We build lorries and buses, and move bare chassis between assembly stations by crane and trolley, which blocks the aisles. We want a battery-driven automated guided vehicle that carries one chassis on two supports, with an adjustable distance between them.

1. Payload 15 t, 7.5 t on each support. A crane sets the chassis down, so no lifting is needed.
2. Chassis rails measure 800 to 850 mm over their outsides, with flanges 70 mm wide. They must rest 850 to 1,000 mm above the floor and be kept from sliding off sideways.
3. Support distance 4.6 to 5.8 m, changed by the empty vehicle itself within 60 s.
4. The crane lowers the front end first, up to 10° out of line, and then swings the rear end in. The rails must not scrape, and the next chassis must find both supports in line.
5. Axles and gearboxes hang low: nothing above 600 mm between the supports.
6. At most 1.45 m wide, 8 m long at full stretch, and 4.5 t own mass.
7. At least 25 m/min loaded, on slopes of 2% and over floor joints of 3 mm. It must also move sideways into bays and turn on the spot; a crawl will do.
8. 48 V supply, 7 kW rated. One charge covers an 8-hour shift with 45 minutes of driving. Our wall chargers give 100 A; recharge within 3 hours.
9. People walk beside it: ISO 3691-4. Loaded, it stops within 0.5 m from full speed.
10. Dry hall, IP20. It follows the magnetic tape already in our floor.
11. 30 vehicles a year, at a works cost of €130,000 or less.
12. The maker is a builder of special vehicles with its own machining, sheet metal, welding and paint shops. Foundries, forges, moulders, extruders, printing bureaus, gear cutters, heat treaters, spring makers and electronics assemblers are within reach.

## Design

**What the load asks for**

Each support carries 7.5 t, or 73.6 kN. With 4 t of own mass the vehicle weighs 19 t, or 186 kN. A 2% slope takes 3.7 kN, and rolling at an assumed 3% takes 5.6 kN, so the drive must hold 9.3 kN. A support distance that varies by 1.2 m decides the layout.

**Two units instead of one long frame**

In one rigid frame, a support would slide up to 1.2 m inward from its wheels. Its guides would carry all 73.6 kN, and the wheels at the other end would take 73.6 × (1 + 1.2/5.8) = 89 kN. Two separate vehicles avoid that, but need two batteries, two sets of controls and a safe radio link, which the cost aim rules out.

I therefore take two low units, each with a portal over its own wheels, joined by a telescopic beam. No support stands on a sliding guide. One battery in the front unit feeds both.

**Driving sideways without steering motors**

Mecanum wheels would put these loads on small rollers. A steered wheel with its own steering motor adds two servo axes. I use one module per unit, with two driven wheels 550 mm apart under a slewing ring; their speed difference turns it by ±100°. This saves two motors, reducers and drives.

Each wheel has a 4.8 N·m motor, a 30:1 planetary reducer and a 63:21 gear pair. At 90% efficiency that gives 4.8 × 90 × 0.9 = 390 N·m. Four wheels of 150 mm radius pull 10.4 kN, against the 9.3 kN needed. At 3,000 rpm the speed is 3,000/90 × π × 0.3 = 31 m/min. The peak of 1,000 N·m a wheel gives 27 kN for swinging the casters round, which I estimate at 16 kN.

Motor cables would have to twist through 200° in little height, so they end at a slip ring in the steering axis.

**Sharing the weight with sprung casters**

Without casters each drive wheel would carry 47 kN. Rigid casters could lift the drive wheels off an uneven floor. Eight sprung twin casters start at 3 kN and add 0.65 kN per millimetre. Loaded, the vehicle settles 14 mm and each carries 3 + 14 × 0.65 = 12 kN of its rated 22.5 kN. The drive wheels keep just under half the weight, about 22 kN each.

The module's swing arm moves 10 mm down and 20 mm up at the axle, and a rocker lets one wheel stand higher than the other. Four coil springs press the empty module down with 4 × 64 N/mm × 32 mm = 8.2 kN; two polyurethane springs join in under load.

The fixed 70 mm axle is of 42CrMo4: 22 kN at 135 mm from its keeper slots gives about 100 MPa. The 25 mm rocker pin works harder: 22 kN at 28 mm gives about 400 MPa, and peak torque at the steering stop brings it to about 580. It is of the same steel, hardened and ground, in greased bronze bushes.

**Setting the distance**

A lock pin with the units driven apart gives only fixed steps and has to find its hole. A braked servo, a 10:1 reducer and a 40 × 10 ball screw give any distance. The force is 2.4 × 10 × 2π × 0.8 / 0.01 = 12 kN, and the speed 50 mm/s. The rear wheels roll in step. The 4 N·m brake holds 25 kN, above the 13.3 kN peak of one module.

The beam slides on two size 35 rails. Its core is a 320 × 80 × 8 tube in S355. If the rear module pushes sideways at its peak while the front unit stands firm, the core bends at about 115 MPa near the ends of its side tubes, with the holes counted. Welding warps the beam and bed, so rail seats, carriage pads and screw seats are milled afterwards.

**Letting the chassis find its line**

On a fixed front support, each rail would scrape under 37 kN, at a friction of 0.2 some 7 kN, while the rear end swings in. The front portal stands on a slewing ring and turns by ±15°. A spring strut brings it back when empty, and a motor-drawn bolt locks it.

Both portals have load pads of phenolic laminate 937 mm above the floor. Acetal pads on the posts stand 910 mm apart and hold the rails sideways. The arch legs lie under the rails, so the load runs almost straight down; the window between them saves mass.

**Fitting it into the width**

The turning module sweeps a radius of about 374 mm. Webs 760 mm apart clear it, and bays 195 mm deep outside them take the electrical plates. That makes 1,200 mm, or 1,280 mm over the safety edges.

**Plate, not castings**

At 30 a year, patterns for frame castings would be spread over few pieces. Frames, portals and arms are laser-cut plate and sawn tube, welded, with bearing seats milled afterwards. Covers are cut or bent sheet. Axles, hubs and pins are turned, and the drive gears hobbed and hardened. The gear hoods have awkward shapes and are printed in PA12.

Motors, reducers, slewing rings, casters, rails, screw, scanners, battery and drives are bought.

**Keeping people clear**

Four corner scanners look at leg height. Four floor scanners look 140 mm above the floor, 126 mm when loaded, so they see a lying person. Two compact scanners watch the space beside the beam. Safety edges stand 40 mm out. Any stop opens both contactors and the brake supply; the spring brakes then give 8 × 90 × 4 / 0.15 = 19 kN.

No low scanner covers the units' sides, so when steered beyond 15° the vehicle is held to 3 m/min.

**Cables, assembly and service**

Lines to the rear unit run inside the beam and through a drag chain. Modules are built on the bench, raised into the frames and bolted from above. The beam is bolted and dowelled to the front unit, and the rear unit comes up under its carriages. The nut block is then shimmed to suit the screw.

With a module steered across, a wheel or gear motor comes out lengthwise toward the nose. The battery lifts out through the deck hatch. Doors and side panels open the electrical bays.

**Check against the brief**

1. Payload: not shown yet. Axle, pin and beam core stay below yield (650, 750 and 355 MPa); the pin's fatigue, the frames and the portals are to be worked out, then tested with a proof load.
2. Rails: met, 937 mm empty and about 923 mm loaded, within 850 to 1,000 mm, with 30 to 55 mm of play on each side.
3. Distance: met, 4.42 to 5.92 m for 4.6 to 5.8 m; 1.2 m takes 24 of 60 s.
4. Askew loading: met, ±15° for 10°; so askew, an 850 mm chassis needs 445 of the 455 mm to each post pad. Return and locking are to be tested.
5. Height between supports: met except at the posts, 579 of 600 mm at the portals' foot bolts. Gussets and lamps on the posts stand higher, but outside the chassis rails. The portal lock's housing, 666 mm high, stands just ahead of the front support, so nothing may hang lower there. That is outside the space between the supports, but the gussets and lamps that face this space must be lowered or moved unless the buyer, still to be asked, allows them.
6. Size and mass: met, 1.28 of 1.45 m wide, 7.27 of 8 m long at full stretch; the mass, 4 of 4.5 t, is estimated and to be weighed.
7. Speed: met, 31 m/min on the level and 26 on the slope for the 25 asked, as long as rolling takes no more than 3.6% of the weight. A 3 mm joint raises a caster to 14 of 22.5 kN. Sideways travel and turning are to be tested.
8. Power: 4 × 1.5 + 0.75 kW of motors and about 0.25 kW of controls make 7 kW, but the slope at 31 m/min draws 9.3 × 0.52 / 0.7 + 0.25 = 7.2 kW. The controller must hold it to 26 m/min there, which takes 6.0 kW. Driving takes 5.6 kN × 0.52 m/s / 0.7 × 0.75 h = 3.1 kWh and controls about 2 kWh, of 10.2 kWh. Recharge takes about 2 of 3 hours. Shift life is to be tested.
9. Stopping: down a 2% slope, 0.17 m of braking and 0.10 m for a 0.2 s response make 0.27 of 0.5 m. This and conformity with ISO 3691-4 are to be tested.
10. Hall: tape sensors are provided. The units are open below, so the bare I/O boards need covers, and IP20 is to be tested.
11. Cost: not costed; quotes and shop hours must be summed against €130,000. Motorless steering, one battery and plate frames serve it.

Weak spots that stay open:

- Under full load only 6 mm of upward wheel travel remains, and the gear cases clear the floor by only 14 mm; a joint takes 3 mm of each.
- The rear coil springs of each module come close to their limit at the bump stop, an estimated 870 of 930 MPa, so the spring maker must recalculate them.
- Peak wheel torque asks about 330 N·m of a reducer rated at 230 N·m, so the supplier must confirm its short-time rating.
- The nut block's four M12 screws hold about 4 × 40 kN × 0.15 = 24 kN by friction, just under what the brake can hold, so a dowel must be added.
- The beam couples the tilt of both units, so its loads on a twisted floor, or with only the front end loaded, are to be worked out and tested.
- The low bed between the units has no safety edges and relies on the scanners; edges must be added.

design.py (build123d, millimetres) builds the pieces and their assembly, and ends with product, the parts list, where each made piece names the folder of its shop programs. Its other words: bodies: what moves as one, the first standing still; joins: how the copies of a body hold; joints: a tree, each at 0 in the pose drawn; stops: copies that meet at the end of a range; loops: pins that close a linkage; couples: gears, screws, belts and cables; rolls: how it runs on the floor; springs: their two ends; cables: drawn only; order: each copy with the way it comes from, and how far; show: about six seconds of the product at work; along: threaded on before the wire is fixed; bends: pressed aside as the other moves; carries: the load of its use; yearly: how many are made in a year; spec: the ratings, loads, sizes and flows of such a product; drives: what moves each axis; tools: tool points with their payload; tolerances: datums, sizes and fits that matter, by piece. Part 1 of 6:

FILE: design.py
"""Twin-unit heavy-load AGV: two drive units with portals, joined by a telescopic beam."""

import math
from functools import cache

from build123d import *


# ---- Both units. x runs along the beam; the origin is on the floor under the turntable.
HALF_W, SKIRT, DECK = 600, 45, 520
DECK_T, WALL, WEB_T, HEAVY_T, FLOOR_T = 25, 10, 15, 20, 8  # plate gauges
EDGE_R, DECK_Y = 35, 525  # rounded top edge of the side walls, and where it meets the deck
UNDER, INNER_Y = DECK - DECK_T, HALF_W - WALL
CORNER, TOE, NOSE_BEND_R = 140, 170, 15  # the cut corners stand on square toes
WEB_Y, BAY, BELLY = 380, 385, 60  # room round a drive module
LANE_Z, LANE_D, POD_LANE_D, NOSE_LANE, CORRIDOR, GROMMET_T, LEAD_BORE = 400, 130, 100, 100, -840, 2, 30  # cable ways
LANE_SIZE, CORRIDOR_SIZE, DROP_SIZE, DUCT_SIZE, BRACE_SIZE = (140, 64, 25), (200, 150, 25), (110, 30, 14), (220, 50, 20), (64, 36, 15)  # width, height and radius of their windows
RAIL_H, RAIL_T, SKIRT_H, EDGE_Z, EDGE_H, EDGE_OUT = 30, 8, 15, 78, 22, 40  # the safety edges lead guards, lids and hinges by 17 or more
NOSE_EDGE_L, NOSE_EDGE_TOP = 1250, 120  # the bumpers span the guards
WAIST_EDGE, WAIST_LEAD = (310, 590), (555, SKIRT + EDGE_H / 2)  # edges on back wall and pod fronts; their leads rise through the caster pads
LAMP_SCREWS, EDGE_LEAD_Z = [(-40, 0), (40, 0)], EDGE_Z + EDGE_H / 2
NOSE_LAMP_Y, NOSE_LAMP_Z, HORN_Z = 300, 350, 300
BUTTON_D, BUTTON_HOLE, BUTTON_WINDOW, BUTTON_PLATE, BUTTON_PLATE_T = 22, 22.3, 44, 60, 3  # IEC 60947-5-1: a hole of 22.3 in a panel of 1 to 6
BUTTON_SCREWS = [(a * 23, b * 23) for a in (1, -1) for b in (1, -1)]
GUIDE_SCREWS, HUB_SCREWS, EDGE_LEAD_Y = [(-85, 62), (85, 62)], [(-125, LANE_Z), (125, LANE_Z)], 200

# ---- Front unit
FRONT_NOSE, FRONT_BACK = 700, -900
DOOR_X0, DOOR_X1, DOOR_Z0, DOOR_Z1, DOOR_GAP, DOOR_T = -725, 395, 105, 455, 3, 2
DOOR_MID, DOOR_Z = (DOOR_X0 + DOOR_X1) / 2, (DOOR_Z0 + DOOR_Z1) / 2
DOOR_W, DOOR_H = (DOOR_X1 - DOOR_X0 - 3 * DOOR_GAP) / 2, DOOR_Z1 - DOOR_Z0 - 2 * DOOR_GAP
HINGE_RISE, HINGE_OUT, HINGE_SCREW, HINGE_PITCH, DOOR_SWING = 118, 7, 19, 32, 110
LATCH_X, LATCH_SHIFT, LATCH_SCREWS = DOOR_GAP / 2 + DOOR_W - 38, 18, [(0, -29), (0, 29)]
DOOR_FRAME_W, DOOR_FRAME_T, DOOR_FRAME_INSET = 50, 6, 5
DOOR_POST_W, DOOR_POST_T, DOOR_POST_SCREWS = 44, 6, [(DOOR_MID, DOOR_Z0 - 14), (DOOR_MID, DOOR_Z1 + 14)]
DOOR_SWITCH, DOOR_SWITCH_D, DOOR_SWITCH_L = (DOOR_MID - 32, 422), 12, 50  # M12 x 1, behind the door of the charge socket
DOOR_GRIP_AT, DOOR_GRIP = (-213, 123), (30, 20, 8)
HATCH_X0, HATCH_X1, HATCH_Y, HATCH_T = -895, -590, 450, 15
HATCH_X = (HATCH_X0 + HATCH_X1) / 2
HATCH_SCREWS = [(HATCH_X + x, s * (HATCH_Y - 25)) for s in (1, -1) for x in (-115, 0, 115)]
SCREEN_W, SCREEN_L = 150, 320
SCREEN_SCREWS = [(a * 66, b * 151) for a in (1, -1) for b in (1, -1)]
FRONT_STOP, DECK_STOP = (-816, 425), (495, 480)
FRONT_EDGE, FRONT_RAIL_SCREWS = (-700, 385), [(FRONT_BACK + 50 + 300 * k, SKIRT + RAIL_H / 2) for k in range(6)]
FRONT_EDGE_LEAD = FRONT_EDGE[1] - 70
FRONT_LANES, CORRIDOR_AT = [(x, LANE_Z - 10) for x in (0, FRONT_NOSE - NOSE_LANE)], (CORRIDOR + 75, 375)
FRONT_EYES = [(x, s * 455) for x in (-520, 330) for s in (1, -1)]  # M20 for lifting eyes
WHEEL_ARCH = (260, 340)  # half width and height of the way through the front bulkhead
BATTERY_X, BATTERY_L, BATTERY_W, BATTERY_H, BATTERY_NOTCH = -716, 224, 500, 415, 26  # it lifts straight out through the hatch
BATTERY_Z, BATTERY_SCREWS = BELLY + WALL, [(BATTERY_X + a * (BATTERY_L - BATTERY_NOTCH) / 2, b * (BATTERY_W - BATTERY_NOTCH) / 2) for a in (1, -1) for b in (1, -1)]

# ---- Rear unit
REAR_FACE, REAR_NOSE, REAR_PORTAL = -4620, -6020, -5450
REAR_AXIS = -5500
TUNNEL_Y, TUNNEL_H, TUNNEL_END = 295, 450, REAR_AXIS + BAY + WEB_T
PANEL_X0, PANEL_X1, PANEL_Z0, PANEL_Z1, PANEL_T, PANEL_LAP = -5800, -4790, 105, 420, 3, 32
PANEL_SCREWS = [(PANEL_X0 + 35 + k * (PANEL_X1 - PANEL_X0 - 70) / 3, z) for k in range(4) for z in (PANEL_Z0 + 16, PANEL_Z1 - 16)]
LID_AT, LID_W, LID_H = (-5335, 268), 330, 195
LID_SCREWS = [(a * (LID_W / 2 - 22), b * (LID_H / 2 - 22)) for a in (1, -1) for b in (1, -1)]
VENT_AT, VENT_PITCH, VENTS = (-5030, 270), 26, 5
REAR_STOP, RESET_AT = (-4715, 408), (-5840, 292)
REAR_EDGE, REAR_RAIL_SCREWS = (-5830, -4830), [(REAR_NOSE + 50 + 260 * k, SKIRT + RAIL_H / 2) for k in range(6)]
REAR_EYES = [(x, s * 485) for x in (-5780, -4760) for s in (1, -1)]
GAP_SENSOR, GAP_SCREW, GAP_W, GAP_H, GAP_BACK = (520, 350), 56, 70, 90, 40
BRIDGE_X0, BRIDGE_Y, BRIDGE_T = -5150, 320, 4
BRIDGE_SCREWS = [(x, s * 270) for x in (-5070, -4880, -4690) for s in (1, -1)]
BASE_L, BASE_Y = 684, 440
BASE_SCREWS = [(REAR_AXIS + x, s * 335) for x in (-290, -130, 316) for s in (1, -1)]
SWITCH_BOX_AT, SWITCH_BOX_SCREWS = (-4770, 360), [(-72, 0), (72, 0)]
REAR_LANES = [(x, LANE_Z - 10) for x in (REAR_AXIS, REAR_NOSE + NOSE_LANE)]
POD_LANE, BULKHEAD_LANES = (-5030, 190), [(470, LANE_Z), (-470, LANE_Z)]

# ---- Sprung casters. Each leaves its stop at 3 kN and gives 1 mm for every 0.65 kN more, up to 19 kN at 25 mm.
# Under 15 t the vehicle settles 14 mm: a caster carries 12 kN of its 22.5 (14.9 on a bump of 4 mm), and the drive wheels 47% of the whole.
CASTER_Y, CASTER_H, CASTER_D, CASTER_W, CASTER_TRAIL, CASTER_SETBACK = 420, 250, 150, 70, 70, 180
BACK_CASTER, POD_CASTER, PAD_REACH, CASTER_ROOM = -710, -4805, 125, 175  # its wheels sweep a radius of 165
CASTER_NOTCH = 130  # from the swivel axis, where a wall is cut away for the wheels
PAD_LEAD = WAIST_LEAD[0] - CASTER_Y  # along and across from the swivel axis, where a lead passes the wheels
LINK_PIVOT, LINK_STOP_R, LINK_SWING, LINK_T, FORK_Y = (40, 87), 55, 13, 16, 44
CASTER_SPRING_AT, CASTER_SPRING_D, CASTER_SPRING_L = (25, 0, 160), 80, 80
CASTER_BOLTS = [(a * 52.5, b * 70) for a in (1, -1) for b in (1, -1)]  # 175 x 140 caster plate, holes at 140 x 105

# ---- Bed and beam
TRAVEL_IN, TRAVEL_OUT = 1030, 470
BED_END, BED_Y, BED_W, BED_Z, BED_H, BED_WALL = -2680, 75, 100, 57, 200, 10
LEDGE_W, LEDGE_H, LEDGE_WALL, LEDGE_HOLE_PITCH = 120, 60, 5, 205
LEDGE_Y, LEDGE_X0, BRACE_LANE = TUNNEL_Y - LEDGE_W / 2, POD_CASTER + CASTER_NOTCH + WEB_T, (220, 139)  # the ledges begin ahead of the casters
BED_TOP, BED_L = BED_Z + BED_H, BED_END - TUNNEL_END
LEDGE_L, BED_HOLES = BED_END - LEDGE_X0, [(-3320 + 100 * a, 225 - 40 * b) for a in range(3) for b in range(3)]
CORE_W, CORE_H, CORE_WALL, CORE_Z, TAIL = 320, 80, 8, 365, -3800
CORE_BOTTOM, ROOT = CORE_Z - CORE_H / 2, FRONT_BACK - HEAVY_T
WING_W, WING_H, WING_WALL, WING_Z, WING_END = 100, 70, 6, 395, -2680
WING_Y, COVER_T = (CORE_W + WING_W) / 2, 6
COVER_SCREW_X = [WING_END + 60 + 205 * k for k in range(9)]
COVER_SLOT, COVER_SLOT_Y = (80, 24), 130
ROOT_BOLTS = [(s * y, z) for s in (1, -1) for y, z in ((295, 305), (295, 455), (100, 295), (100, 465))]
ROOT_DOWELS, DUCT = [(-295, 380), (295, 380)], [(0, CORE_Z)]
DOWEL_D, DOWEL_L, DOWEL_TIGHT, DOWEL_EASY = 16, 40, 15.95, 16.1
TRACK_Y, TRACK_L, TRACK_W, TRACK_H, TRACK_PITCH = 128, 2320, 34, 29, 80  # size 35 profile rail
TRACK_SCREW_X = list(range(TRACK_PITCH // 2, TRACK_L, TRACK_PITCH))
SEAT_BAR, SEAT_T, STRIP_W, SHOULDER_W = 15, 10, 45, 10  # the seats of rails and carriages: as welded on, and as faced
TRACK_Z, CARRIAGE_X, CARRIAGE_Z, CARRIAGE_W, CARRIAGE_FLANGE = CORE_BOTTOM - SEAT_T, (-3270, -2750), BED_TOP + SEAT_T, 100, 16
CARRIAGE_SCREWS = [(a * 31, b * 41) for a in (1, -1) for b in (1, -1)]  # size 35 flange carriage
SCREW_Z, SCREW_D, SCREW_LEAD, SUPPORT_H, FREE_END, FREE_L, FIXED_L, BUFFER_L, NUT_L = 251, 40, 10, 51, -1900, 32, 45, 20, 93
NUT_X = FREE_END - BUFFER_L - TRAVEL_IN - NUT_L
FIXED_END = NUT_X - TRAVEL_OUT - BUFFER_L
SUPPORT_X, SUPPORT_EAR = (FIXED_END - FIXED_L / 2, FREE_END + FREE_L / 2), -14
FIXED_BOLTS, FREE_BOLTS = [(a * 11.5, b * 51) for a in (1, -1) for b in (1, -1)], [(0, -51), (0, 51)]  # BK30 and BF30 supports
NUT_D, NUT_BLOCK_L, NUT_BLOCK_W, NUT_BLOCK_TOP, NUT_PLATE_Z, SHIM_T = 63, 79, 110, 51, 180, 2
NUT_FOOT = NUT_PLATE_Z + SHIM_T - SCREW_Z
NUT_FEET = [(NUT_BLOCK_L / 2 + a * 25, b * 38) for a in (1, -1) for b in (1, -1)]
CHAIN_X, CHAIN_Y, CHAIN_W, CHAIN_LOOP, CHAIN_R, CHAIN_ANCHOR = -4000, -218, 76, -3765, 78, -4460  # its arm passes the tunnel wall with a finger gap of over 25 (ISO 13854)
CHAIN_Z = BED_Z + LEDGE_H + 16
CHAIN_TOP = CHAIN_Z + 2 * CHAIN_R
ARM_SCREWS, BOX_SCREWS = [(CHAIN_Y + y, 378) for y in (-25, 25)], [(-30, -26), (-30, 26)]
ANCHOR_SCREWS = [(-20, -26), (-20, 26)]

# ---- Drive module, about its steering axis
WHEEL_D, WHEEL_W, WHEEL_Y, RIM_D, BAND_D = 300, 120, 215, 250, 262
AXLE_Z, AXLE_D, AXLE_SEAT, AXLE_THREAD, AXLE_END = WHEEL_D / 2, 70, 60, 55, 318
BEARING_D, BEARING_W, BEARING_IN, BEARING_OUT = 95, 23, 222, 305  # tapered roller bearing 32012
HUB_FACE, HUB_RECESS, SPIGOT_D, SPIGOT_Y, CAP_T = 325, 200, 130, 196, 5
MODULE, GEAR_TEETH, PINION_TEETH, GEAR_Y, GEAR_W, BACKLASH, RECESS_R = 4, 63, 21, 170, 40, 0.2, 0.8
MOTOR_X, REDUCER_RATIO, REDUCER_L = MODULE * (GEAR_TEETH + PINION_TEETH) / 2, 30, 120
CHEEK_Y, CHEEK_H, CARRIER_X = 140, 144, 70
PILOT_D, SMALL_PILOT_D, SHAFT_D, KEY_W, KEY_TOP, PINION_W = 110, 80, 32, 10, 19.3, 42  # DIN 6885 key 10 x 8
REDUCER_SCREWS = [(a * 46, b * 46) for a in (1, -1) for b in (1, -1)]
CASE_T, CASE_SCREWS = 2, [(-60, -45), (-60, 45)]
GUARD_SCREWS, KEEPER_SCREWS, KEEPER_T, KEEPER_Z = [(0, -64), (0, 64)], [(-30, -48), (30, -48)], 8, -28
PIVOT_Z, PIN_D, PIVOT_BORE, PIVOT_W, PIVOT_UNDER, PIVOT_FLANGE, PIVOT_BUSH_L, ROCK = 212, 25, 32, 100, 189, 3, 25, 2.1
FORK_SHIM, END_PLAY = 2, 0.1  # a side; the shims are picked to suit each welded fork, which may be 4 narrower or wider than drawn
PIVOT_L = 2 * (CARRIER_X - FORK_SHIM - END_PLAY - PIVOT_FLANGE)
PIVOT_SCREWS, PIVOT_NIPPLES = [(a * 48, b * 36) for a in (1, -1) for b in (1, -1)], [(s * (PIVOT_L - PIVOT_BUSH_L) / 2, 0) for s in (1, -1)]
PIVOT_DOWELS, DOWEL_VENT = [(22, 32), (-22, -32)], 8.5  # at the steering stop 3.67 kN m puts 47 kN on each: 235 MPa in shear, 150 on its holes
CRADLE_Z, CRADLE_T, CRADLE_X, CRADLE_Y, CRADLE_WINDOW = 240, 25, (-140, 175, 300), 129, (150, 215, -85, -5, 30)  # its back, shoulder and nose; the window is for the motor's leads
SWING_AT, DROOP, BUMP, SWING_STOP_R, SWING_STOP_ANGLE = (288, 110), 2, 4, 200, 105  # the cradle swings: in degrees, which are 10 and 20 mm at the axle
SWING_STOP = (SWING_AT[0] + SWING_STOP_R * math.cos(math.radians(SWING_STOP_ANGLE)), SWING_AT[1] + SWING_STOP_R * math.sin(math.radians(SWING_STOP_ANGLE)))
LUG_T, LUG_R, LUG_BACK, HANGER_R, TIE_T = 25, 32, 240, 38, 12
HANGER_T, HANGER_SEAM = 25, (-130, 165)  # the hangers carry the tyres' side force; their seam runs out to the top plate's rim
HANGER_Y = CRADLE_Y + PIVOT_FLANGE + END_PLAY + FORK_SHIM
SPRINGS, HELPERS = [(a * 95, b * 90) for a in (1, -1) for b in (1, -1)], [(0, 88), (0, -88)]
SPRING_D, SPRING_WIRE, SPRING_COILS, SPRING_FREE = 76, 10, 5.5, 146  # 64 N/mm; the four give 8.2 kN as fitted, the grip of the empty vehicle
HELPER_D, HELPER_GAP, STUD_L = 80, 2, 18  # 1.15 kN/mm each; under 15 t the two bring the load on a module to 43 kN
WASHER_D, WASHER_T, END_TAP = 44, 8, 20
TOP_Z, TOP_D, SPIGOT_H = 379, 424, 3
CRADLE_TOP, TURRET_TOP = CRADLE_Z + CRADLE_T, TOP_Z + HEAVY_T
RING_Z, SPRING_L = TURRET_TOP - SPIGOT_H, TOP_Z - CRADLE_TOP
STEER_BORE, STEER_RACE, STEER_D, STEER_H, STEER = 360, 426, 500, 45, 100
LAND, PILOT_PLAY = 2, 0.1  # each slewing ring lies in a seat that is sunk so deep after welding, and whose wall centres it
SEAT_Z = RING_Z + STEER_H - LAND
SEAT_TOP = SEAT_Z + DECK_T
STOP_R, STOP_D, STOP_H, STOP_BASE_D, STOP_BASE_H, STOP_SPIGOT, STOP_TAP = 150, 30, 70, 54, 12, 8, 26
SEAT_BORE, DROP_Y = 70, 270
DROPS = [(0, DROP_Y), (0, -DROP_Y)]
SLIP_D, SLIP_Z0, SLIP_Z1, SLIP_HEAD_D, SLIP_HEAD_TOP, SLIP_FLATS, SLIP_EAR_T = 80, 305, 430, 66, 501, 56, 8
SLIP_SCREWS, STAY_SCREWS, STAY_T = [(-56, 0), (56, 0)], [(70, -22), (70, 22)], 4
SENSE_MODULE, SENSE_TEETH, SENSE_PINION, SENSE_Z, SENSE_W, SENSE_BACKLASH, ENCODER_SHAFT_D = 2, 80, 30, 418, 10, 0.15, 10
SENSE_BORE, SENSE_PILOT, SENSE_PILOT_H, SENSE_HUB_D = 84, 92, 8, 130
ENCODER_X, ENCODER_PILOT = -SENSE_MODULE * (SENSE_TEETH + SENSE_PINION) / 2, 36
BRACKET_T, BRACKET_BORE, BRACKET_D, BRACKET_FLANGE_D, BRACKET_FLANGE_T = 4, 60, 72, 100, 6

# ---- Greasing: DIN 71412 nipples and line fittings, all M6 x 1
NIPPLE_D, NIPPLE_THREAD, FITTING_L, GREASE_WAY, GREASE_GROOVE = 6, 5.5, 18, 3, 0.75
PORT_SPOT, PORT_TAP, STEER_PORT_ANGLE, TURN_PORT_ANGLE = 1, 8, 56.25, 60
GREASE_POINTS = [(300, 350), (270, 350)]  # in the left web, from the steering axis: for the steering ring and the portal ring

# ---- Turntable and portals
DISC_D, DISC_TOP, DISC_T = 780, 540, 25
TURN_BORE, TURN_RACE, TURN_D = 580, 660, 746
SWIVEL, SWIVEL_R, BOLT_D, BOLT_GUIDE_D, BOLT_SINK, BOLT_LIFT = 15, 195, 30, 50, 18, 35
STRUT_AT, STRUT_Z, STRUT_IN, STRUT_OUT = (-95, 248), 494, 50, 47
BOLT_AT, HOUSING_L, HOUSING_W, HOUSING_H, HOUSING_T = (205, -150), 100, 140, 116, 4
ACTUATOR_SCREWS, HOUSING_SCREWS = [(a * 33, b * 33) for a in (1, -1) for b in (1, -1)], [(0, -54), (0, 54)]
ACTUATOR_FOOT, ACTUATOR_LEAD, ACTUATOR_PLUG = 10, (-28, 54), 40
FOOT_L, FOOT_Y, POST_Y, POST_L, POST_W, POST_WALL, PORTAL_TOP, POST_CAP_T = 300, 580, 520, 150, 100, 8, 1150, 8
FOOT_TOP, ARCH_Y, ARCH_X, ARCH_TOP, LINER_T = DISC_TOP + HEAVY_T, POST_Y - POST_W / 2, 48, 905, 8
WINDOW_LOW, WINDOW_HIGH, LINER_INSET = (345, 600), (240, 790), 6
GUSSET_L, GUSSET_H, POST_LAMP_Z, POST_LEAD_Z = 65, 90, 1085, 620
HAND_HOLES = [(0, s * y) for s in (1, -1) for y in (425, POST_Y)]  # to draw the lamps' leads in
FOOT_BOLTS = [(a * 115, b * y) for a in (1, -1) for b in (1, -1) for y in (110, 305)]
LOAD_PAD_T, POST_PAD_T, POST_PAD_Z, POST_PAD_H = 12, 15, 1042, 204
LOAD_PAD_SCREWS = [(a * 28, y) for a in (1, -1) for y in (-390, -130, 130, 390)]
POST_PAD_SCREWS = [(a * 38, y) for a in (1, -1) for y in (-70, 0, 70)]

# ---- Scanner guards, on the cut corners: x across, y up, z outward
GUARD_T, GUARD_W, GUARD_OUT, GUARD_CUT, GUARD_Z, FENDER_H, GUARD_BACK = 4, 160, 108, 60, 190, 100, 335
HOOD_Z, HOOD_SLOPE = 420, 33
CUP_SCREWS, HOOD_SCREWS, SCANNER_LEAD_Z, SCANNER_LEAD_D = [(-58, 316), (58, 316)], [(-45, HOOD_Z + 22), (45, HOOD_Z + 22)], 286, 18
SCANNER_OUT, SCANNER_BACK, SCANNER_SCREWS = 58, 50, [(-25, 0), (25, 0)]  # its axis stands over the toe, 27 inside nose and side wall
SCANNER_WINDOW, SCANNER_SOCKET = (104, 130), SCANNER_LEAD_Z - GUARD_Z - GUARD_T  # from its foot

# ---- Floor scanners. They hang head down, behind a slit in each nose and on the back wall under the beam,
# and scan 140 over the floor (126 loaded), which is 60 below the top of the lying test body of ISO 3691-4.
FLOOR_SCAN, FLOOR_SLIT, WAIST_SCANNER_Y = 140, (480, 24, 5), 260
FLOOR_FOOT = FLOOR_SCAN + sum(SCANNER_WINDOW) / 2
FLOOR_LEAD_Z = FLOOR_FOOT - SCANNER_SOCKET
HOLDER_W, HOLDER_Z, HOLDER_OUT, HOLDER_SCREWS = 130, 200, SCANNER_OUT + 25, [(-53, 215), (53, 215)]
WAIST_SCANNER_LEADS = [(s * WAIST_SCANNER_Y, FLOOR_LEAD_Z) for s in (1, -1)]

# ---- Electrical plates on the webs, as seen from outside: x from the plate's middle, y up
PLATE_T, SPACER_L, PLATE_Z0, PLATE_Z1, LONG_PLATE, SHORT_PLATE = 4, 10, 95, 335, 760, 360
FRONT_PLATE_X, REAR_PLATE_X = -40, REAR_AXIS + 190
PLATE_Y = WEB_Y + WEB_T + SPACER_L + PLATE_T
DEVICE_FOOT, PORT_OUT, DRIVE_Z, BUS_Z, SWITCH_Z = 6, 30, 240, 116, 225
DRIVE_SCREWS = [(a * 42, b * 73) for a in (1, -1) for b in (1, -1)]
CONTROLLER_SCREWS = [(a * 92, b * 50) for a in (1, -1) for b in (1, -1)]
SWITCH_SCREWS, BUS_SCREWS, TERMINAL_SCREWS, CHARGE_SCREWS = [(-20, -42), (20, 42)], [(-130, 0), (130, 0)], [(-54, 0), (54, 0)], [(-42, 0), (42, 0)]
BOARD_L, BOARD_W, BOARD_T, BOARD_R, BOARD_PLUGS = 110, 90, 1.6, 3, [(-24, 35), (24, 35)]
BOARD_SCREWS = [(a * (BOARD_L / 2 - 5), b * (BOARD_W / 2 - 5)) for a in (1, -1) for b in (1, -1)]
DIN_L, DIN_AT, DIN_SCREWS = 330, (-170, 210), [(-155, 0), (155, 0)]
FRONT_DRIVE_X, REAR_DRIVE_X, SWITCH_X = (75, 185, 295), (-5, 105), (-325, -245, -165, -85)
FRONT_BUS, REAR_BUS, FRONT_TERMINAL, REAR_TERMINAL = (185, BUS_Z), (5, BUS_Z), (SWITCH_X[1], 312), (-118, 290)
CONTROLLER_AT, FRONT_BOARD, CONTROL_TERMINAL, REAR_BOARD, SIGNAL_TERMINAL = (250, 210), (75, 210), (75, 312), (20, 200), (20, 302)
DIN_UNIT_X, CHARGE_AT, CHARGE_FUSE_AT = (-265, -155, -65), (-302, 152), (-200, 152)
FRONT_MONITOR, REAR_MONITOR = (-70, FRONT_TERMINAL[1]), (REAR_TERMINAL[0], 210)


def circle_of(radius, count, start=0.0):
    return [(radius * math.cos(a), radius * math.sin(a)) for a in (math.radians(start + 360 * k / count) for k in range(count))]


def moved(points, by):
    return [(x + by[0], y + by[1]) for x, y in points]


def mirrored(half):
    """The whole outline from its half at positive first coordinates."""
    return half + [(-a, b) for a, b in reversed(half)]


DISC_BOLTS, TURN_RING_BOLTS = circle_of(355, 24, 7.5), circle_of(308, 24, 7.5)
STEER_OUTER_BOLTS, STEER_INNER_BOLTS = circle_of(233, 16), circle_of(196, 16, 11.25)
GEAR_BOLTS, CAP_SCREWS, SENSE_SCREWS, BRACKET_SCREWS = circle_of(85, 8, 22.5), circle_of(57, 4, 45), circle_of(56, 4, 45), circle_of(43, 3, 60)
MOTOR_SCREWS, ENCODER_SCREWS = circle_of(72.5, 4, 45), circle_of(24, 3, 90)  # 130 servo flange, 58 clamping flange
SMALL_MOTOR_SCREWS, SMALL_REDUCER_SCREWS = circle_of(45, 4, 45), circle_of(50, 4, 45)  # 80 servo flange, 90 reducer flange
NUT_SCREWS = [(39 * math.cos(math.radians(a)), 39 * math.sin(math.radians(a))) for a in (45, 75, 105, 135, 225, 255, 285, 315)]  # DIN 69051 nut flange
CLEAR = {3: 3.4, 4: 4.5, 5: 5.5, 6: 6.6, 8: 9, 10: 11, 12: 13.5, 16: 17.5, 20: 22}  # ISO 273 clearance holes

UP, DOWN, FORE, AFT, LEFT, RIGHT = (0, 0, 1), (0, 0, -1), (1, 0, 0), (-1, 0, 0), (0, 1, 0), (0, -1, 0)
CUT, MIDDLE = Mode.SUBTRACT, [(0, 0)]


# ---------------------------------------------------------------- features

def outline(points, mode=Mode.ADD):
    Polygon(*points, align=None, mode=mode)


def panel(x0, x1, y0, y1, radius=0, mode=Mode.ADD):
    with Locations(((x0 + x1) / 2, (y0 + y1) / 2)):
        if radius:
            RectangleRounded(abs(x1 - x0), abs(y1 - y0), radius, mode=mode)
        else:
            Rectangle(abs(x1 - x0), abs(y1 - y0), mode=mode)


def holes(d, places=MIDDLE):
    with Locations(*places):
        Circle(d / 2, mode=CUT)


def windows(size, places):
    with Locations(*places):
        RectangleRounded(*size, mode=CUT)


def block(x0, x1, y0, y1, z0, z1, mode=Mode.ADD):
    with Locations(((x0 + x1) / 2, (y0 + y1) / 2, (z0 + z1) / 2)):
        Box(abs(x1 - x0), abs(y1 - y0), abs(z1 - z0), mode=mode)


def bosses(d, z0, z1, places=MIDDLE, on=Plane.XY, mode=Mode.ADD):
    with Locations(*[on.location * Pos(x, y, (z0 + z1) / 2) for x, y in places]):
        Cylinder(d / 2, abs(z1 - z0), mode=mode)


def bores(d, z0, z1, places=MIDDLE, on=Plane.XY):
    bosses(d, z0, z1, places, on, CUT)


def sink_d(size):
    """The countersink for an ISO 10642 head."""
    return 2.24 * size + 0.2


def countersunk(size, top, places=MIDDLE):
    with Locations(*[(x, y, top) for x, y in places]):
        CounterSinkHole(CLEAR[size] / 2, sink_d(size) / 2, counter_sink_angle=90)


def turned(profile, mode=Mode.ADD):
    """Revolves a profile of (radius, z) about z."""
    with BuildSketch(Plane.XZ) as section:
        outline(profile)
    revolve(section.sketch, Axis.Z, mode=mode)


def ring(bore, outside, z0, z1, mode=Mode.ADD):
    turned([(bore / 2, z0), (outside / 2, z0), (outside / 2, z1), (bore / 2, z1)], mode)


def tube_section(w, h, wall):
    RectangleRounded(w, h, 2 * wall)
    RectangleRounded(w - 2 * wall, h - 2 * wall, wall, mode=CUT)


def folded(points, t, r, on):
    """The section of a bent sheet: t thick to the left of the line through the points, r inside each bend."""
    ways = [(Vector(b) - Vector(a)).normalized() for a, b in zip(points, points[1:])]
    lefts = [Vector(-w.Y, w.X) for w in ways]
    with BuildSketch(on) as section:
        with BuildLine():
            for offset in (0, t):
                here = Vector(points[0]) + lefts[0] * offset
                for corner, a, b in zip(points[1:], lefts, lefts[1:]):
                    to_centre = r + t if a.cross(b).Z > 0 else -r
                    centre = Vector(corner) + (a + b) * (to_centre / (1 + a.dot(b)))
                    arc = [centre + normal * (offset - to_centre) for normal in (a, (a + b).normalized(), b)]
                    Line(here, arc[0])
                    here = ThreePointArc(*arc) @ 1
                Line(here, Vector(points[-1]) + lefts[-1] * offset)
            for end in (0, -1):
                Line(points[end], Vector(points[end]) + lefts[end] * t)
        make_face()
    return section.sketch


def pan(w, h, depth, t):
    """A sheet with four edges folded toward +z."""
    for across, length, on in ((w, h, Plane.XZ), (h, w, Plane.YZ)):
        extrude(folded([(-across / 2, depth), (-across / 2, 0), (across / 2, 0), (across / 2, depth)], t, t, on), length / 2 - 2 * t, both=True)


def toothed(module, teeth, backlash):
    """Involute spur teeth of 20 degrees, one of them on +x."""
    pitch = module * teeth / 2
    base, tip, root = pitch * math.cos(math.radians(20)), pitch + module, pitch - 1.25 * module
    involute = lambda r: math.tan(a := math.acos(min(base / r, 1))) - a
    half = lambda r: (math.pi * module / 2 - backlash) / (2 * pitch) + involute(pitch) - involute(r)
    spot = lambda r, a: (r * math.cos(a), r * math.sin(a))
    blend = 0.4 * module
    foot = max(base, root + blend)
    knee = math.asin(foot * math.sin(half(foot)) / (root + blend))
    toe = knee + blend / root
    with BuildSketch(mode=Mode.PRIVATE) as tooth:
        with BuildLine():
            for s in (1, -1):
                RadiusArc(spot(root, s * toe), spot(root + blend, s * knee), -s * blend * 1.05)
                if base > root + blend:
                    Line(spot(root + blend, s * knee), spot(foot, s * half(foot)))
                ThreePointArc(*[spot(r, s * half(r)) for r in (foot, (foot + tip) / 2, tip)])
            ThreePointArc(*[spot(tip, s * half(tip)) for s in (-1, 0, 1)])
            Polyline(spot(root, toe), spot(root - 1, toe), spot(root - 1, -toe), spot(root, -toe))
        make_face()
    Circle(root)
    with PolarLocations(0, teeth):
        add(tooth.sketch)


def arc_slot(radius, start, end, width, centre=(0, 0)):
    """The slot in which a stop swings."""
    with Locations(centre):
        SlotArc(Edge.make_circle(radius, start_angle=start, end_angle=end), width, mode=CUT)


def button_seats(places, top, depth):
    """A window for each panel device, and the threads of its plate."""
    bores(BUTTON_WINDOW, -DECK_T, DECK_T, places)
    bores(4, top, top + depth, [screw for place in places for screw in moved(BUTTON_SCREWS, place)])


def frame(origin, z=UP, x=None):
    return Plane(origin, x or (LEFT if z in (FORE, AFT) else FORE), z).location


def across(x):
    """For a plate drawn in y and z, thick toward +x."""
    return frame((x, 0, 0), FORE)


def along(y):
    """For a plate drawn in x and z, thick toward -y."""
    return frame((0, y, 0), RIGHT)


HALF_TURN, FLIP = Rot(0, 0, 180), Rot(180, 0, 0)
NOSE_Y = INNER_Y - CORNER + WALL  # where the inner face of the nose wall turns into the corner
CORNER_Y = NOSE_Y + WALL * math.tan(math.radians(22.5))
CORNERS = [Plane((-68, s * (CORNER_Y + 68), 0), (-s, 1, 0), (1, s, 0)).location for s in (1, -1)]


# ---------------------------------------------------------------- frames

def side_wall(x0, x1, toe, opening, buttons, drilled, edge_lead, sunk=()):
    """Drawn in x and z, with its top edge rolled inward."""
    with BuildPart() as wall:
        extrude(folded([(SKIRT, 0), (DECK, 0), (DECK, HALF_W - DECK_Y)], WALL, EDGE_R - WALL, Plane.YZ.offset(x0)), x1 - x0)
        block(*toe, SKIRT, TOE, 0, WALL)
        with BuildSketch():
            panel(*opening)
        extrude(amount=WALL, mode=CUT)
        button_seats(buttons, 0, WALL)
        for size, places in drilled.items():
            bores(size, 0, WALL, places)
        for x, y in sunk:
            with Locations(Pos(x, y) * FLIP):
                CounterSinkHole(CLEAR[5] / 2, sink_d(5) / 2, WALL, 90)
        bores(11, 0, WALL, [(edge_lead, EDGE_LEAD_Z)])  # lead of the safety edge
    return wall.part


def make_front_left_wall():
    leaves = [(x, DOOR_Z + s * HINGE_RISE + u * HINGE_PITCH / 2) for x in (DOOR_X0 + DOOR_GAP / 2 - HINGE_SCREW, DOOR_X1 - DOOR_GAP / 2 + HINGE_SCREW) for s in (1, -1) for u in (1, -1)]
    return side_wall(FRONT_BACK, FRONT_NOSE - CORNER, (FRONT_NOSE - CORNER, FRONT_NOSE), (DOOR_X0, DOOR_X1, DOOR_Z0, DOOR_Z1, 3), [FRONT_STOP], {5: leaves + FRONT_RAIL_SCREWS}, FRONT_EDGE_LEAD, DOOR_POST_SCREWS)


def make_rear_left_wall():
    opening = (PANEL_X0 + PANEL_LAP, PANEL_X1 - PANEL_LAP, PANEL_Z0 + PANEL_LAP, PANEL_Z1 - PANEL_LAP, 30)
    return side_wall(REAR_NOSE + CORNER, REAR_FACE, (REAR_NOSE, REAR_NOSE + CORNER), opening, [REAR_STOP, RESET_AT], {5: REAR_RAIL_SCREWS, 6: PANEL_SCREWS}, REAR_PLATE_X)


def other_hand(piece, about=Plane.XY):
    with BuildPart() as twin:
        add(piece)
        mirror(about=about, mode=Mode.REPLACE)
    return twin.part


def make_front_right_wall():
    return other_hand(make_front_left_wall())


def make_rear_right_wall():
    return other_hand(make_rear_left_wall())


def make_nose_wall():
    """Drawn in y and z, its inner face on z = 0; the wings are the cut corners."""
    wing = CORNER - WALL
    corners = [Plane(across(-WALL).inverse() * c) for c in CORNERS]
    with BuildPart() as nose:
        section = [(-INNER_Y, -wing), (-NOSE_Y, 0), (NOSE_Y, 0), (INNER_Y, -wing)]
        extrude(folded(section, WALL, NOSE_BEND_R, Plane.XZ.offset(-UNDER)), UNDER - TOE - WALL)
        block(-INNER_Y, INNER_Y, SKIRT, TOE, 0, WALL)
        block(20 - NOSE_Y, NOSE_Y - 20, TOE, TOE + WALL, 0, WALL)
        lamps = [(s * NOSE_LAMP_Y, NOSE_LAMP_Z) for s in (1, -1)]
        bores(12, 0, WALL, lamps + [(EDGE_LEAD_Y, EDGE_LEAD_Z)])
        bores(5, 0, WALL, [p for lamp in lamps for p in moved(LAMP_SCREWS, lamp)] + GUIDE_SCREWS + HUB_SCREWS)
        bores(6, 0, WALL, HOLDER_SCREWS)
        with BuildSketch():
            with Locations((0, FLOOR_SCAN)):
                RectangleRounded(*FLOOR_SLIT)
        extrude(amount=WALL, mode=CUT)
        button_seats([(0, HORN_Z)], 0, WALL)
        for corner in corners:
            bores(8, -WALL, 0, CUP_SCREWS + HOOD_SCREWS, corner)
            bores(SCANNER_LEAD_D, -WALL, 0, [(0, SCANNER_LEAD_Z)], corner)
    return nose.part


def make_toe_shelf():
    with BuildPart() as shelf:
        with BuildSketch():
            outline([(-CORNER, HALF_W), (0, HALF_W), (0, NOSE_Y - 10), (-WALL, NOSE_Y - 10), (-CORNER, INNER_Y - 10)])
        extrude(amount=WALL)
    return shelf.part


def deck_outline(back, nose, way):
    half = [(back, DECK_Y), (nose - way * CORNER, DECK_Y), (nose - way * CORNER, HALF_W), (nose - way * (HALF_W - CORNER_Y), HALF_W), (nose, CORNER_Y)]
    outline(half + [(x, -y) for x, y in reversed(half)])


def make_front_deck():
    with BuildPart() as deck:
        with BuildSketch():
            deck_outline(FRONT_BACK, FRONT_NOSE, 1)
            holes(DISC_D + 10)
            panel(HATCH_X0 + 20, HATCH_X1 - 10, 10 - WEB_Y, WEB_Y - 10, 15, CUT)
            holes(8, HATCH_SCREWS)
            holes(20, FRONT_EYES)
        extrude(amount=DECK_T)
        button_seats([(DECK_STOP[0], s * DECK_STOP[1]) for s in (1, -1)], DECK_T, -WALL)
    return deck.part


def make_rear_deck():
    with BuildPart() as deck:
        with BuildSketch():
            deck_outline(REAR_FACE, REAR_NOSE, -1)
            holes(600, [(REAR_AXIS, 0)])  # over the steering ring
            panel(TUNNEL_END + 70, REAR_FACE - 100, -235, 235, 40, CUT)  # over the tunnel
            holes(8, BRIDGE_SCREWS)
            holes(12, BASE_SCREWS)
            holes(20, REAR_EYES)
        extrude(amount=DECK_T)
    return deck.part


def cross_wall_outline(y0, bottom, both):
    """From y0 out to the side wall, following its rolled edge."""
    with BuildLine() as edge:
        FilletPolyline((INNER_Y, bottom), (INNER_Y, DECK - WALL), (DECK_Y, DECK - WALL), radius=EDGE_R - WALL)
        Polyline((DECK_Y, DECK - WALL), (DECK_Y, UNDER), (y0, UNDER), (y0, bottom), (INNER_Y, bottom))
    make_face(edge.edges())
    if both:
        mirror(about=Plane.YZ)


def make_back_wall():
    with BuildPart() as wall:
        with BuildSketch():
            cross_wall_outline(0, SKIRT, True)
            windows(DUCT_SIZE, DUCT)
            holes(20, ROOT_BOLTS)
            holes(DOWEL_TIGHT, ROOT_DOWELS)
            holes(LEAD_BORE, WAIST_SCANNER_LEADS)
            for s in (1, -1):
                holes(6, moved(HOLDER_SCREWS, (s * WAIST_SCANNER_Y, 0)))
                holes(7, [(s * WAIST_LEAD[0], WAIST_LEAD[1])])
        extrude(amount=HEAVY_T)
    return wall.part


def plate_bolts(length):
    return [(a * (length / 2 - 14), z) for a in (1, -1) for z in (PLATE_Z0 + 55, PLATE_Z1 - 12)]


def web(x0, x1, keel, lanes, bolts, grease_points):
    """A lengthwise web, cut back over the casters."""
    with BuildPart() as plate:
        with BuildSketch():
            panel(x0, x1, CASTER_H + HEAVY_T, UNDER)
            panel(*keel, BELLY, UNDER)
            for size, places in lanes.items():
                windows(size, places)
                holes(9, [(x + s * 25, z - size[1] / 2 - 16) for x, z in places for s in (1, -1)])  # for the ties that relieve the cables
            holes(8, bolts)
            holes(NIPPLE_D, grease_points)
        extrude(amount=WEB_T)
    return plate.part


FRONT_KEEL, REAR_KEEL = FRONT_NOSE - CASTER_SETBACK - CASTER_ROOM, REAR_NOSE + CASTER_SETBACK + CASTER_ROOM


def make_front_web():
    lanes = {LANE_SIZE: FRONT_LANES, CORRIDOR_SIZE: [CORRIDOR_AT]}
    return web(FRONT_BACK + HEAVY_T, FRONT_NOSE - WALL, (BACK_CASTER + CASTER_ROOM, FRONT_KEEL), lanes, moved(plate_bolts(LONG_PLATE), (FRONT_PLATE_X, 0)), GREASE_POINTS)


def make_rear_web():
    lanes = {LANE_SIZE: REAR_LANES}
    return web(REAR_NOSE + WALL, TUNNEL_END - WEB_T, (REAR_KEEL, TUNNEL_END - WEB_T), lanes, moved(plate_bolts(SHORT_PLATE), (REAR_PLATE_X, 0)), moved(GREASE_POINTS[:1], (REAR_AXIS, 0)))


def make_bulkhead():
    """Its lower corners are cut away for the casters."""
    keel = CASTER_Y - CASTER_NOTCH
    with BuildPart() as plate:
        with BuildSketch():
            outline(mirrored([(keel, BELLY), (keel, CASTER_H - 50), (WEB_Y, CASTER_H + HEAVY_T), (WEB_Y, UNDER)]))
            holes(120, [(-170, 250), (170, 250)])
        extrude(amount=WEB_T)
    return plate.part


def make_wheel_arch():
    """The front bulkhead. With the module steered across, a wheel, its gear motor or the swing pins come out through it into the nose bay,
    which is open below. The rear unit has no wall there; its floor scanner, guide sensor and sounder come off first."""
    foot = CASTER_H + HEAVY_T
    with BuildPart() as plate:
        with BuildSketch() as plan:
            outline(mirrored([WHEEL_ARCH, (WEB_Y - 50, foot), (WEB_Y, foot), (WEB_Y, UNDER)]))
            fillet(plan.vertices().group_by(Axis.Y)[1], 40)
        extrude(amount=WEB_T)
    return plate.part


def make_rear_bulkhead():
    with BuildPart() as plate:
        with BuildSketch():
            cross_wall_outline(0, SKIRT, True)
            holes(LANE_D, BULKHEAD_LANES)
        extrude(amount=WEB_T)
    return plate.part


STEER_LAND, TURN_LAND = (STEER_RACE - 2, STEER_D + PILOT_PLAY), (TURN_BORE - PILOT_PLAY, TURN_RACE + 4)


def seat(turntable):
    """Carries the steering ring below and, in the front unit, the portal ring above."""
    with BuildPart() as plate:
        with BuildSketch():
            Rectangle(2 * BAY, 2 * WEB_Y)
            holes(SEAT_BORE)
            holes(BRACKET_D, [(ENCODER_X, 0)])
            holes(6, moved(BRACKET_SCREWS, (ENCODER_X, 0)) + STAY_SCREWS)
            holes(CLEAR[12], STEER_OUTER_BOLTS)
            arc_slot(STOP_R, -STEER, STEER, STOP_D + 1)
            windows(DROP_SIZE, DROPS)
            if turntable:
                arc_slot(SWIVEL_R, 180 - SWIVEL, 180 + SWIVEL, STOP_D + 1)
                holes(16, TURN_RING_BOLTS)
                holes(12, [STRUT_AT])
        extrude(amount=DECK_T)
        ring(*STEER_LAND, 0, LAND, CUT)
        if turntable:
            ring(*TURN_LAND, DECK_T - LAND, DECK_T, CUT)
            bores(BOLT_D + 0.5, DECK_T - BOLT_SINK, DECK_T, [BOLT_AT])
    return plate.part


def make_turntable_seat():
    return seat(True)


def make_steering_seat():
    return seat(False)


def caster_pad(points, lead=None):
    """About the caster's swivel axis."""
    with BuildPart() as pad:
        with BuildSketch():
            outline(points)
            holes(12, CASTER_BOLTS)
            if lead:
                holes(LEAD_BORE, [lead])
        extrude(amount=HEAVY_T)
    return pad.part


PAD_IN, PAD_OUT = -95, INNER_Y - CASTER_Y


def make_corner_pad():
    reach = CASTER_SETBACK - WALL
    return caster_pad([(-PAD_REACH + 10, PAD_IN), (reach, PAD_IN), (reach, NOSE_Y - CASTER_Y - 7), (reach - 5, NOSE_Y - CASTER_Y + 5), (CASTER_SETBACK - CORNER, PAD_OUT), (-PAD_REACH + 10, PAD_OUT)])


def make_back_pad():
    back, door = FRONT_BACK + HEAVY_T - BACK_CASTER, DOOR_X0 - BACK_CASTER
    return caster_pad([(back, PAD_IN), (PAD_REACH, PAD_IN), (PAD_REACH, PAD_OUT - 4), (door, PAD_OUT - 4), (door - 4, PAD_OUT), (back, PAD_OUT)], (-PAD_LEAD, PAD_LEAD))


def make_pod_pad():
    front, inner = REAR_FACE - WEB_T - POD_CASTER, TUNNEL_Y + WEB_T - CASTER_Y
    return caster_pad([(-PAD_REACH, inner), (front, inner), (front, PAD_OUT), (-PAD_REACH, PAD_OUT)], (PAD_LEAD, PAD_LEAD))


def flat(x0, x1, y0, y1, t, radius=0, drilled=None):
    """A rectangular plate with holes: {diameter: places}."""
    with BuildPart() as plate:
        with BuildSketch():
            panel(x0, x1, y0, y1, radius)
            for d, places in (drilled or {}).items():
                holes(d, places)
        extrude(amount=t)
    return plate.part


def make_battery_floor():
    return flat(FRONT_BACK + HEAVY_T, -BAY - WEB_T, -BATTERY_W / 2, BATTERY_W / 2, WALL, drilled={8: BATTERY_SCREWS})


def make_bay_floor():
    return flat(FRONT_PLATE_X - LONG_PLATE / 2, FRONT_KEEL - 5, WEB_Y + WEB_T, INNER_Y, FLOOR_T)


def make_pod_floor():
    return flat(REAR_KEEL + 5, TUNNEL_END - WEB_T, WEB_Y + WEB_T, INNER_Y, FLOOR_T)


def make_door_post():
    """Its ear carries the door switch."""
    x, z = DOOR_SWITCH
    with BuildPart() as post:
        with BuildSketch():
            panel(DOOR_MID - DOOR_POST_W / 2, DOOR_MID + DOOR_POST_W / 2, DOOR_Z0 - 25, DOOR_Z1 + 25)
            panel(x - 18, DOOR_MID, z - 18, z + 18, 6)
            holes(5, DOOR_POST_SCREWS)
            holes(DOOR_SWITCH_D, [DOOR_SWITCH])
        extrude(amount=DOOR_POST_T)
    return post.part


def make_pod_front():
    with BuildPart() as plate:
        with BuildSketch():
            cross_wall_outline(TUNNEL_Y + WEB_T, SKIRT, False)
            windows((GAP_W + 2, GAP_H + 2, 3), [GAP_SENSOR])
            holes(5, moved([(0, -GAP_SCREW), (0, GAP_SCREW)], GAP_SENSOR))
            holes(7, [WAIST_LEAD])
        extrude(amount=WEB_T)
    return plate.part


def make_tunnel_wall():
    with BuildPart() as plate:
        with BuildSketch():
            panel(TUNNEL_END, REAR_FACE, SKIRT, UNDER)
            panel(POD_CASTER - CASTER_NOTCH, POD_CASTER + CASTER_NOTCH, 0, CASTER_H - 15, 25, CUT)  # for the caster
            holes(POD_LANE_D, [POD_LANE])
            holes(6, moved(SWITCH_BOX_SCREWS, SWITCH_BOX_AT))
        extrude(amount=WEB_T)
    return plate.part


def make_lintel():
    return flat(-TUNNEL_Y, TUNNEL_Y, TUNNEL_H, UNDER, WEB_T)


# ---------------------------------------------------------------- covers and doors

HINGE_LINE = -(DOOR_W + DOOR_GAP) / 2
LEAF_HOLES = [(HINGE_LINE + HINGE_SCREW, s * HINGE_RISE + u * HINGE_PITCH / 2) for s in (1, -1) for u in (1, -1)]
LATCH_HOLES = moved(LATCH_SCREWS, (HINGE_LINE + LATCH_X, 0))
LATCH_WINDOW = (HINGE_LINE + LATCH_X - LATCH_SHIFT - 10, HINGE_LINE + LATCH_X + 20, -14, 14, 2)


def make_door():
    """Outer face on z = 0, hinge edge toward -x."""
    with BuildPart() as door:
        pan(DOOR_W, DOOR_H, WALL, DOOR_T)
        bores(CLEAR[5], 0, DOOR_T, LEAF_HOLES)
        bores(CLEAR[4], 0, DOOR_T, LATCH_HOLES)
        with BuildSketch():
            panel(*LATCH_WINDOW)
        extrude(amount=DOOR_T, mode=CUT)
    return door.part


def make_door_frame():
    """Stiffens the door from inside, and has the threads for hinges and latch."""
    w, h = DOOR_W - 2 * DOOR_FRAME_INSET, DOOR_H - 2 * DOOR_FRAME_INSET
    with BuildPart() as stiffener:
        with BuildSketch():
            RectangleRounded(w, h, 6)
            windows((w - 2 * DOOR_FRAME_W, h - 2 * DOOR_FRAME_W, 15), MIDDLE)
            panel(*LATCH_WINDOW, CUT)
            holes(5, LEAF_HOLES)
            holes(4, LATCH_HOLES)
        extrude(amount=DOOR_FRAME_T)
    return stiffener.part

def make_side_panel():
    with BuildPart() as sheet:
        with BuildSketch():
            panel(PANEL_X0, PANEL_X1, PANEL_Z0, PANEL_Z1, 24)
            with Locations(LID_AT):
                RectangleRounded(LID_W - 70, LID_H - 70, 10, mode=CUT)
            with Locations(VENT_AT):
                with GridLocations(VENT_PITCH, 0, VENTS, 1):
                    SlotOverall(90, 8, rotation=90, mode=CUT)
            holes(CLEAR[6], PANEL_SCREWS)
            holes(CLEAR[6], moved(LID_SCREWS, LID_AT))
        extrude(amount=PANEL_T)
    return sheet.part


def make_service_lid():
    with BuildPart() as lid:
        pan(LID_W, LID_H, SPACER_L + DOOR_T, DOOR_T)
        bores(CLEAR[6], 0, DOOR_T, LID_SCREWS)
    return lid.part


def make_hatch():
    with BuildPart() as hatch:
        with BuildSketch():
            panel(HATCH_X0, HATCH_X1, -HATCH_Y, HATCH_Y, 15)
            with Locations((HATCH_X, 0)):
                RectangleRounded(SCREEN_W - 34, SCREEN_L - 34, 6, mode=CUT)
            holes(4, moved(SCREEN_SCREWS, (HATCH_X, 0)))
        extrude(amount=HATCH_T)
        countersunk(8, HATCH_T, HATCH_SCREWS)
    return hatch.part


def make_bridge_cover():
    """Covers the tunnel and hangs over its mouth."""
    lip = REAR_FACE + BRIDGE_T + 1
    with BuildPart() as cover:
        extrude(folded([(BRIDGE_X0, 0), (lip, 0), (lip, TUNNEL_H - DECK)], BRIDGE_T, BRIDGE_T, Plane.XZ), BRIDGE_Y, both=True)
        bores(CLEAR[8], 0, BRIDGE_T, BRIDGE_SCREWS)
    return cover.part


def make_portal_base():
    drilled = {CLEAR[12]: BASE_SCREWS, 16: moved(FOOT_BOLTS, (REAR_PORTAL, 0)), LEAD_BORE: [(REAR_PORTAL, 0)]}
    return flat(REAR_AXIS - BASE_L / 2, REAR_AXIS + BASE_L / 2, -BASE_Y, BASE_Y, DISC_TOP - DECK, 60, drilled)


def edge_rail(x0, x1, screws):
    return flat(x0, x1, SKIRT, SKIRT + RAIL_H, RAIL_T, drilled={CLEAR[5]: screws})


def make_front_rail():
    return edge_rail(FRONT_BACK, FRONT_NOSE, FRONT_RAIL_SCREWS)


def make_rear_rail():
    return edge_rail(REAR_NOSE, REAR_FACE, REAR_RAIL_SCREWS)


def make_front_skirt():
    return flat(FRONT_BACK, FRONT_NOSE, 0, WALL + RAIL_T, SKIRT_H)


def make_rear_skirt():
    return flat(REAR_NOSE, REAR_FACE, 0, WALL + RAIL_T, SKIRT_H)


def make_pod_skirt():
    return flat(TUNNEL_Y, INNER_Y, 0, WALL + RAIL_T, SKIRT_H)


def make_button_plate():
    half = BUTTON_PLATE / 2
    return flat(-half, half, -half, half, BUTTON_PLATE_T, 4, {BUTTON_HOLE: MIDDLE, CLEAR[4]: BUTTON_SCREWS})


def make_guard_cup():
    with BuildPart() as cup:
        extrude(folded([(GUARD_Z, GUARD_OUT), (GUARD_Z, 0), (GUARD_BACK, 0)], GUARD_T, GUARD_T, Plane.YZ), GUARD_W / 2, both=True)
        floor = Plane.XZ.offset(-GUARD_Z - GUARD_T)
        with BuildSketch(floor):
            for s in (1, -1):
                outline([(s * GUARD_W / 2, GUARD_OUT - GUARD_CUT), (s * GUARD_W / 2, GUARD_OUT), (s * (GUARD_W / 2 - GUARD_CUT), GUARD_OUT)])
        extrude(amount=GUARD_T, mode=CUT)
        bores(CLEAR[5], 0, GUARD_T, moved(SCANNER_SCREWS, (0, SCANNER_OUT)), floor)
        bores(CLEAR[8], 0, GUARD_T, CUP_SCREWS)
        bores(SCANNER_LEAD_D, 0, GUARD_T, [(0, SCANNER_LEAD_Z)])
    return cup.part


def make_guard_fender():
    """Its front lies on z = 0, and its legs run toward +z."""
    half, cut, leg = GUARD_W / 2 - 2, GUARD_CUT - 1, GUARD_OUT - 2 - 2 * GUARD_T
    with BuildPart() as fender:
        extrude(folded([(-half, leg), (-half, cut), (cut - half, 0), (half - cut, 0), (half, cut), (half, leg)], GUARD_T, GUARD_T, Plane.XZ), FENDER_H / 2, both=True)
    return fender.part


def make_guard_hood():
    """Seen from above it has the outline of the cup."""
    out, down = math.cos(math.radians(HOOD_SLOPE)), math.sin(math.radians(HOOD_SLOPE))
    length, cut = (GUARD_OUT - GUARD_T * down) / out, GUARD_CUT / out
    with BuildPart() as hood:
        extrude(folded([(HOOD_Z - 8 - length * down, length * out), (HOOD_Z - 8, 0), (HOOD_Z + 40, 0)], GUARD_T, GUARD_T, Plane.YZ), GUARD_W / 2, both=True)
        with BuildSketch(Plane((0, HOOD_Z - 8, 0), FORE, (0, -out, -down))):
            for s in (1, -1):
                outline([(s * GUARD_W / 2, length - cut), (s * GUARD_W / 2, length), (s * (GUARD_W / 2 - GUARD_CUT), length)])
        extrude(amount=2 * GUARD_T, both=True, mode=CUT)
        bores(CLEAR[8], 0, GUARD_T, HOOD_SCREWS)
    return hood.part


def make_scanner_holder():
    """A floor scanner hangs under its shelf; the wall is z = 0."""
    top = FLOOR_FOOT + GUARD_T
    with BuildPart() as holder:
        extrude(folded([(HOLDER_Z, 0), (top, 0), (top, HOLDER_OUT)], GUARD_T, GUARD_T, Plane.YZ), HOLDER_W / 2, both=True)
        bores(CLEAR[5], 0, GUARD_T, moved(SCANNER_SCREWS, (0, SCANNER_OUT)), Plane.XZ.offset(-top))
        bores(CLEAR[6], 0, GUARD_T, HOLDER_SCREWS)
    return holder.part


def electrical_plate(length, tapped):
    """Tapped for what it carries."""
    return flat(-length / 2, length / 2, PLATE_Z0, PLATE_Z1, PLATE_T, 6, {CLEAR[8]: plate_bolts(length), **tapped})


def make_power_plate():
    devices = [p for x in FRONT_DRIVE_X for p in moved(DRIVE_SCREWS, (x, DRIVE_Z))] + [p for x in SWITCH_X for p in moved(SWITCH_SCREWS, (x, SWITCH_Z))]
    devices += [p for at in (FRONT_TERMINAL, FRONT_MONITOR) for p in moved(TERMINAL_SCREWS, at)] + [p for at in (CHARGE_AT, CHARGE_FUSE_AT) for p in moved(CHARGE_SCREWS, at)]
    return electrical_plate(LONG_PLATE, {4: devices + moved(BUS_SCREWS, FRONT_BUS)})


def make_control_plate():
    devices = moved(CONTROLLER_SCREWS, CONTROLLER_AT) + moved(DIN_SCREWS, DIN_AT) + moved(TERMINAL_SCREWS, CONTROL_TERMINAL)
    return electrical_plate(LONG_PLATE, {4: devices, 3: moved(BOARD_SCREWS, FRONT_BOARD)})


def make_drive_plate():
    devices = [p for x in REAR_DRIVE_X for p in moved(DRIVE_SCREWS, (x, DRIVE_Z))]
    return electrical_plate(SHORT_PLATE, {4: devices + moved(BUS_SCREWS, REAR_BUS) + moved(TERMINAL_SCREWS, REAR_TERMINAL) + moved(TERMINAL_SCREWS, REAR_MONITOR)})


def make_signal_plate():
    return electrical_plate(SHORT_PLATE, {4: moved(TERMINAL_SCREWS, SIGNAL_TERMINAL), 3: moved(BOARD_SCREWS, REAR_BOARD)})


def make_io_board():
    return flat(-BOARD_L / 2, BOARD_L / 2, -BOARD_W / 2, BOARD_W / 2, BOARD_T, BOARD_R, {3.2: BOARD_SCREWS})


# ---------------------------------------------------------------- bed and beam; tubes run along x from 0

def tube(w, h, wall, length, features=()):
    """features: (diameter, from, to, places, plane) for holes through one wall or both."""
    with BuildPart() as member:
        with BuildSketch(Plane.YZ):
            tube_section(w, h, wall)
        extrude(amount=length)
        for feature in features:
            bores(*feature)
    return member.part


def make_bed_tube():
    vents = [(BED_L - 40 - 310 * k, BED_H / 2 - 32) for k in range(2)]
    grid = moved(BED_HOLES, (-TUNNEL_END, -BED_Z - BED_H / 2))
    return tube(BED_W, BED_H, BED_WALL, BED_L, [(d, -BED_W / 2, BED_W / 2, places, Plane.XZ) for d, places in ((14, vents), (11, grid))])


def make_ledge():
    drains = [(LEDGE_L - 60 - LEDGE_HOLE_PITCH * k, 0) for k in range(5)]
    anchor = moved(ANCHOR_SCREWS, (CHAIN_ANCHOR - LEDGE_X0, CHAIN_Y + LEDGE_Y))
    top = (LEDGE_H / 2 - LEDGE_WALL, LEDGE_H / 2)
    return tube(LEDGE_W, LEDGE_H, LEDGE_WALL, LEDGE_L, [(25, *top, [(x, s * 30) for x, _ in drains for s in (1, -1)]), (5, *top, anchor)])


def make_bed_brace():
    """Ties a bed tube to the tunnel wall and closes the ledge."""
    with BuildPart() as plate:
        with BuildSketch():
            panel(BED_Y + BED_W, TUNNEL_Y, BED_Z, BED_TOP - 2 * BED_WALL)
            windows(BRACE_SIZE, [BRACE_LANE])
        extrude(amount=WEB_T)
    return plate.part


def make_bed_end():
    with BuildPart() as plate:
        with BuildSketch():
            outline([(BED_Y, BED_Z), (TUNNEL_Y, BED_Z), (TUNNEL_Y, BED_Z + 110), (BED_Y + BED_W + 25, BED_TOP + 15), (BED_Y, BED_TOP + 15)])
        extrude(amount=WALL)
    return plate.part


def make_bed_tie():
    return flat(-BED_Y, BED_Y, BED_Z + 22, NUT_PLATE_Z - 10, HEAVY_T)


NUT_PLATE_X, NUT_SEAT_W = (-33, NUT_BLOCK_L + 33), NUT_BLOCK_W + 6
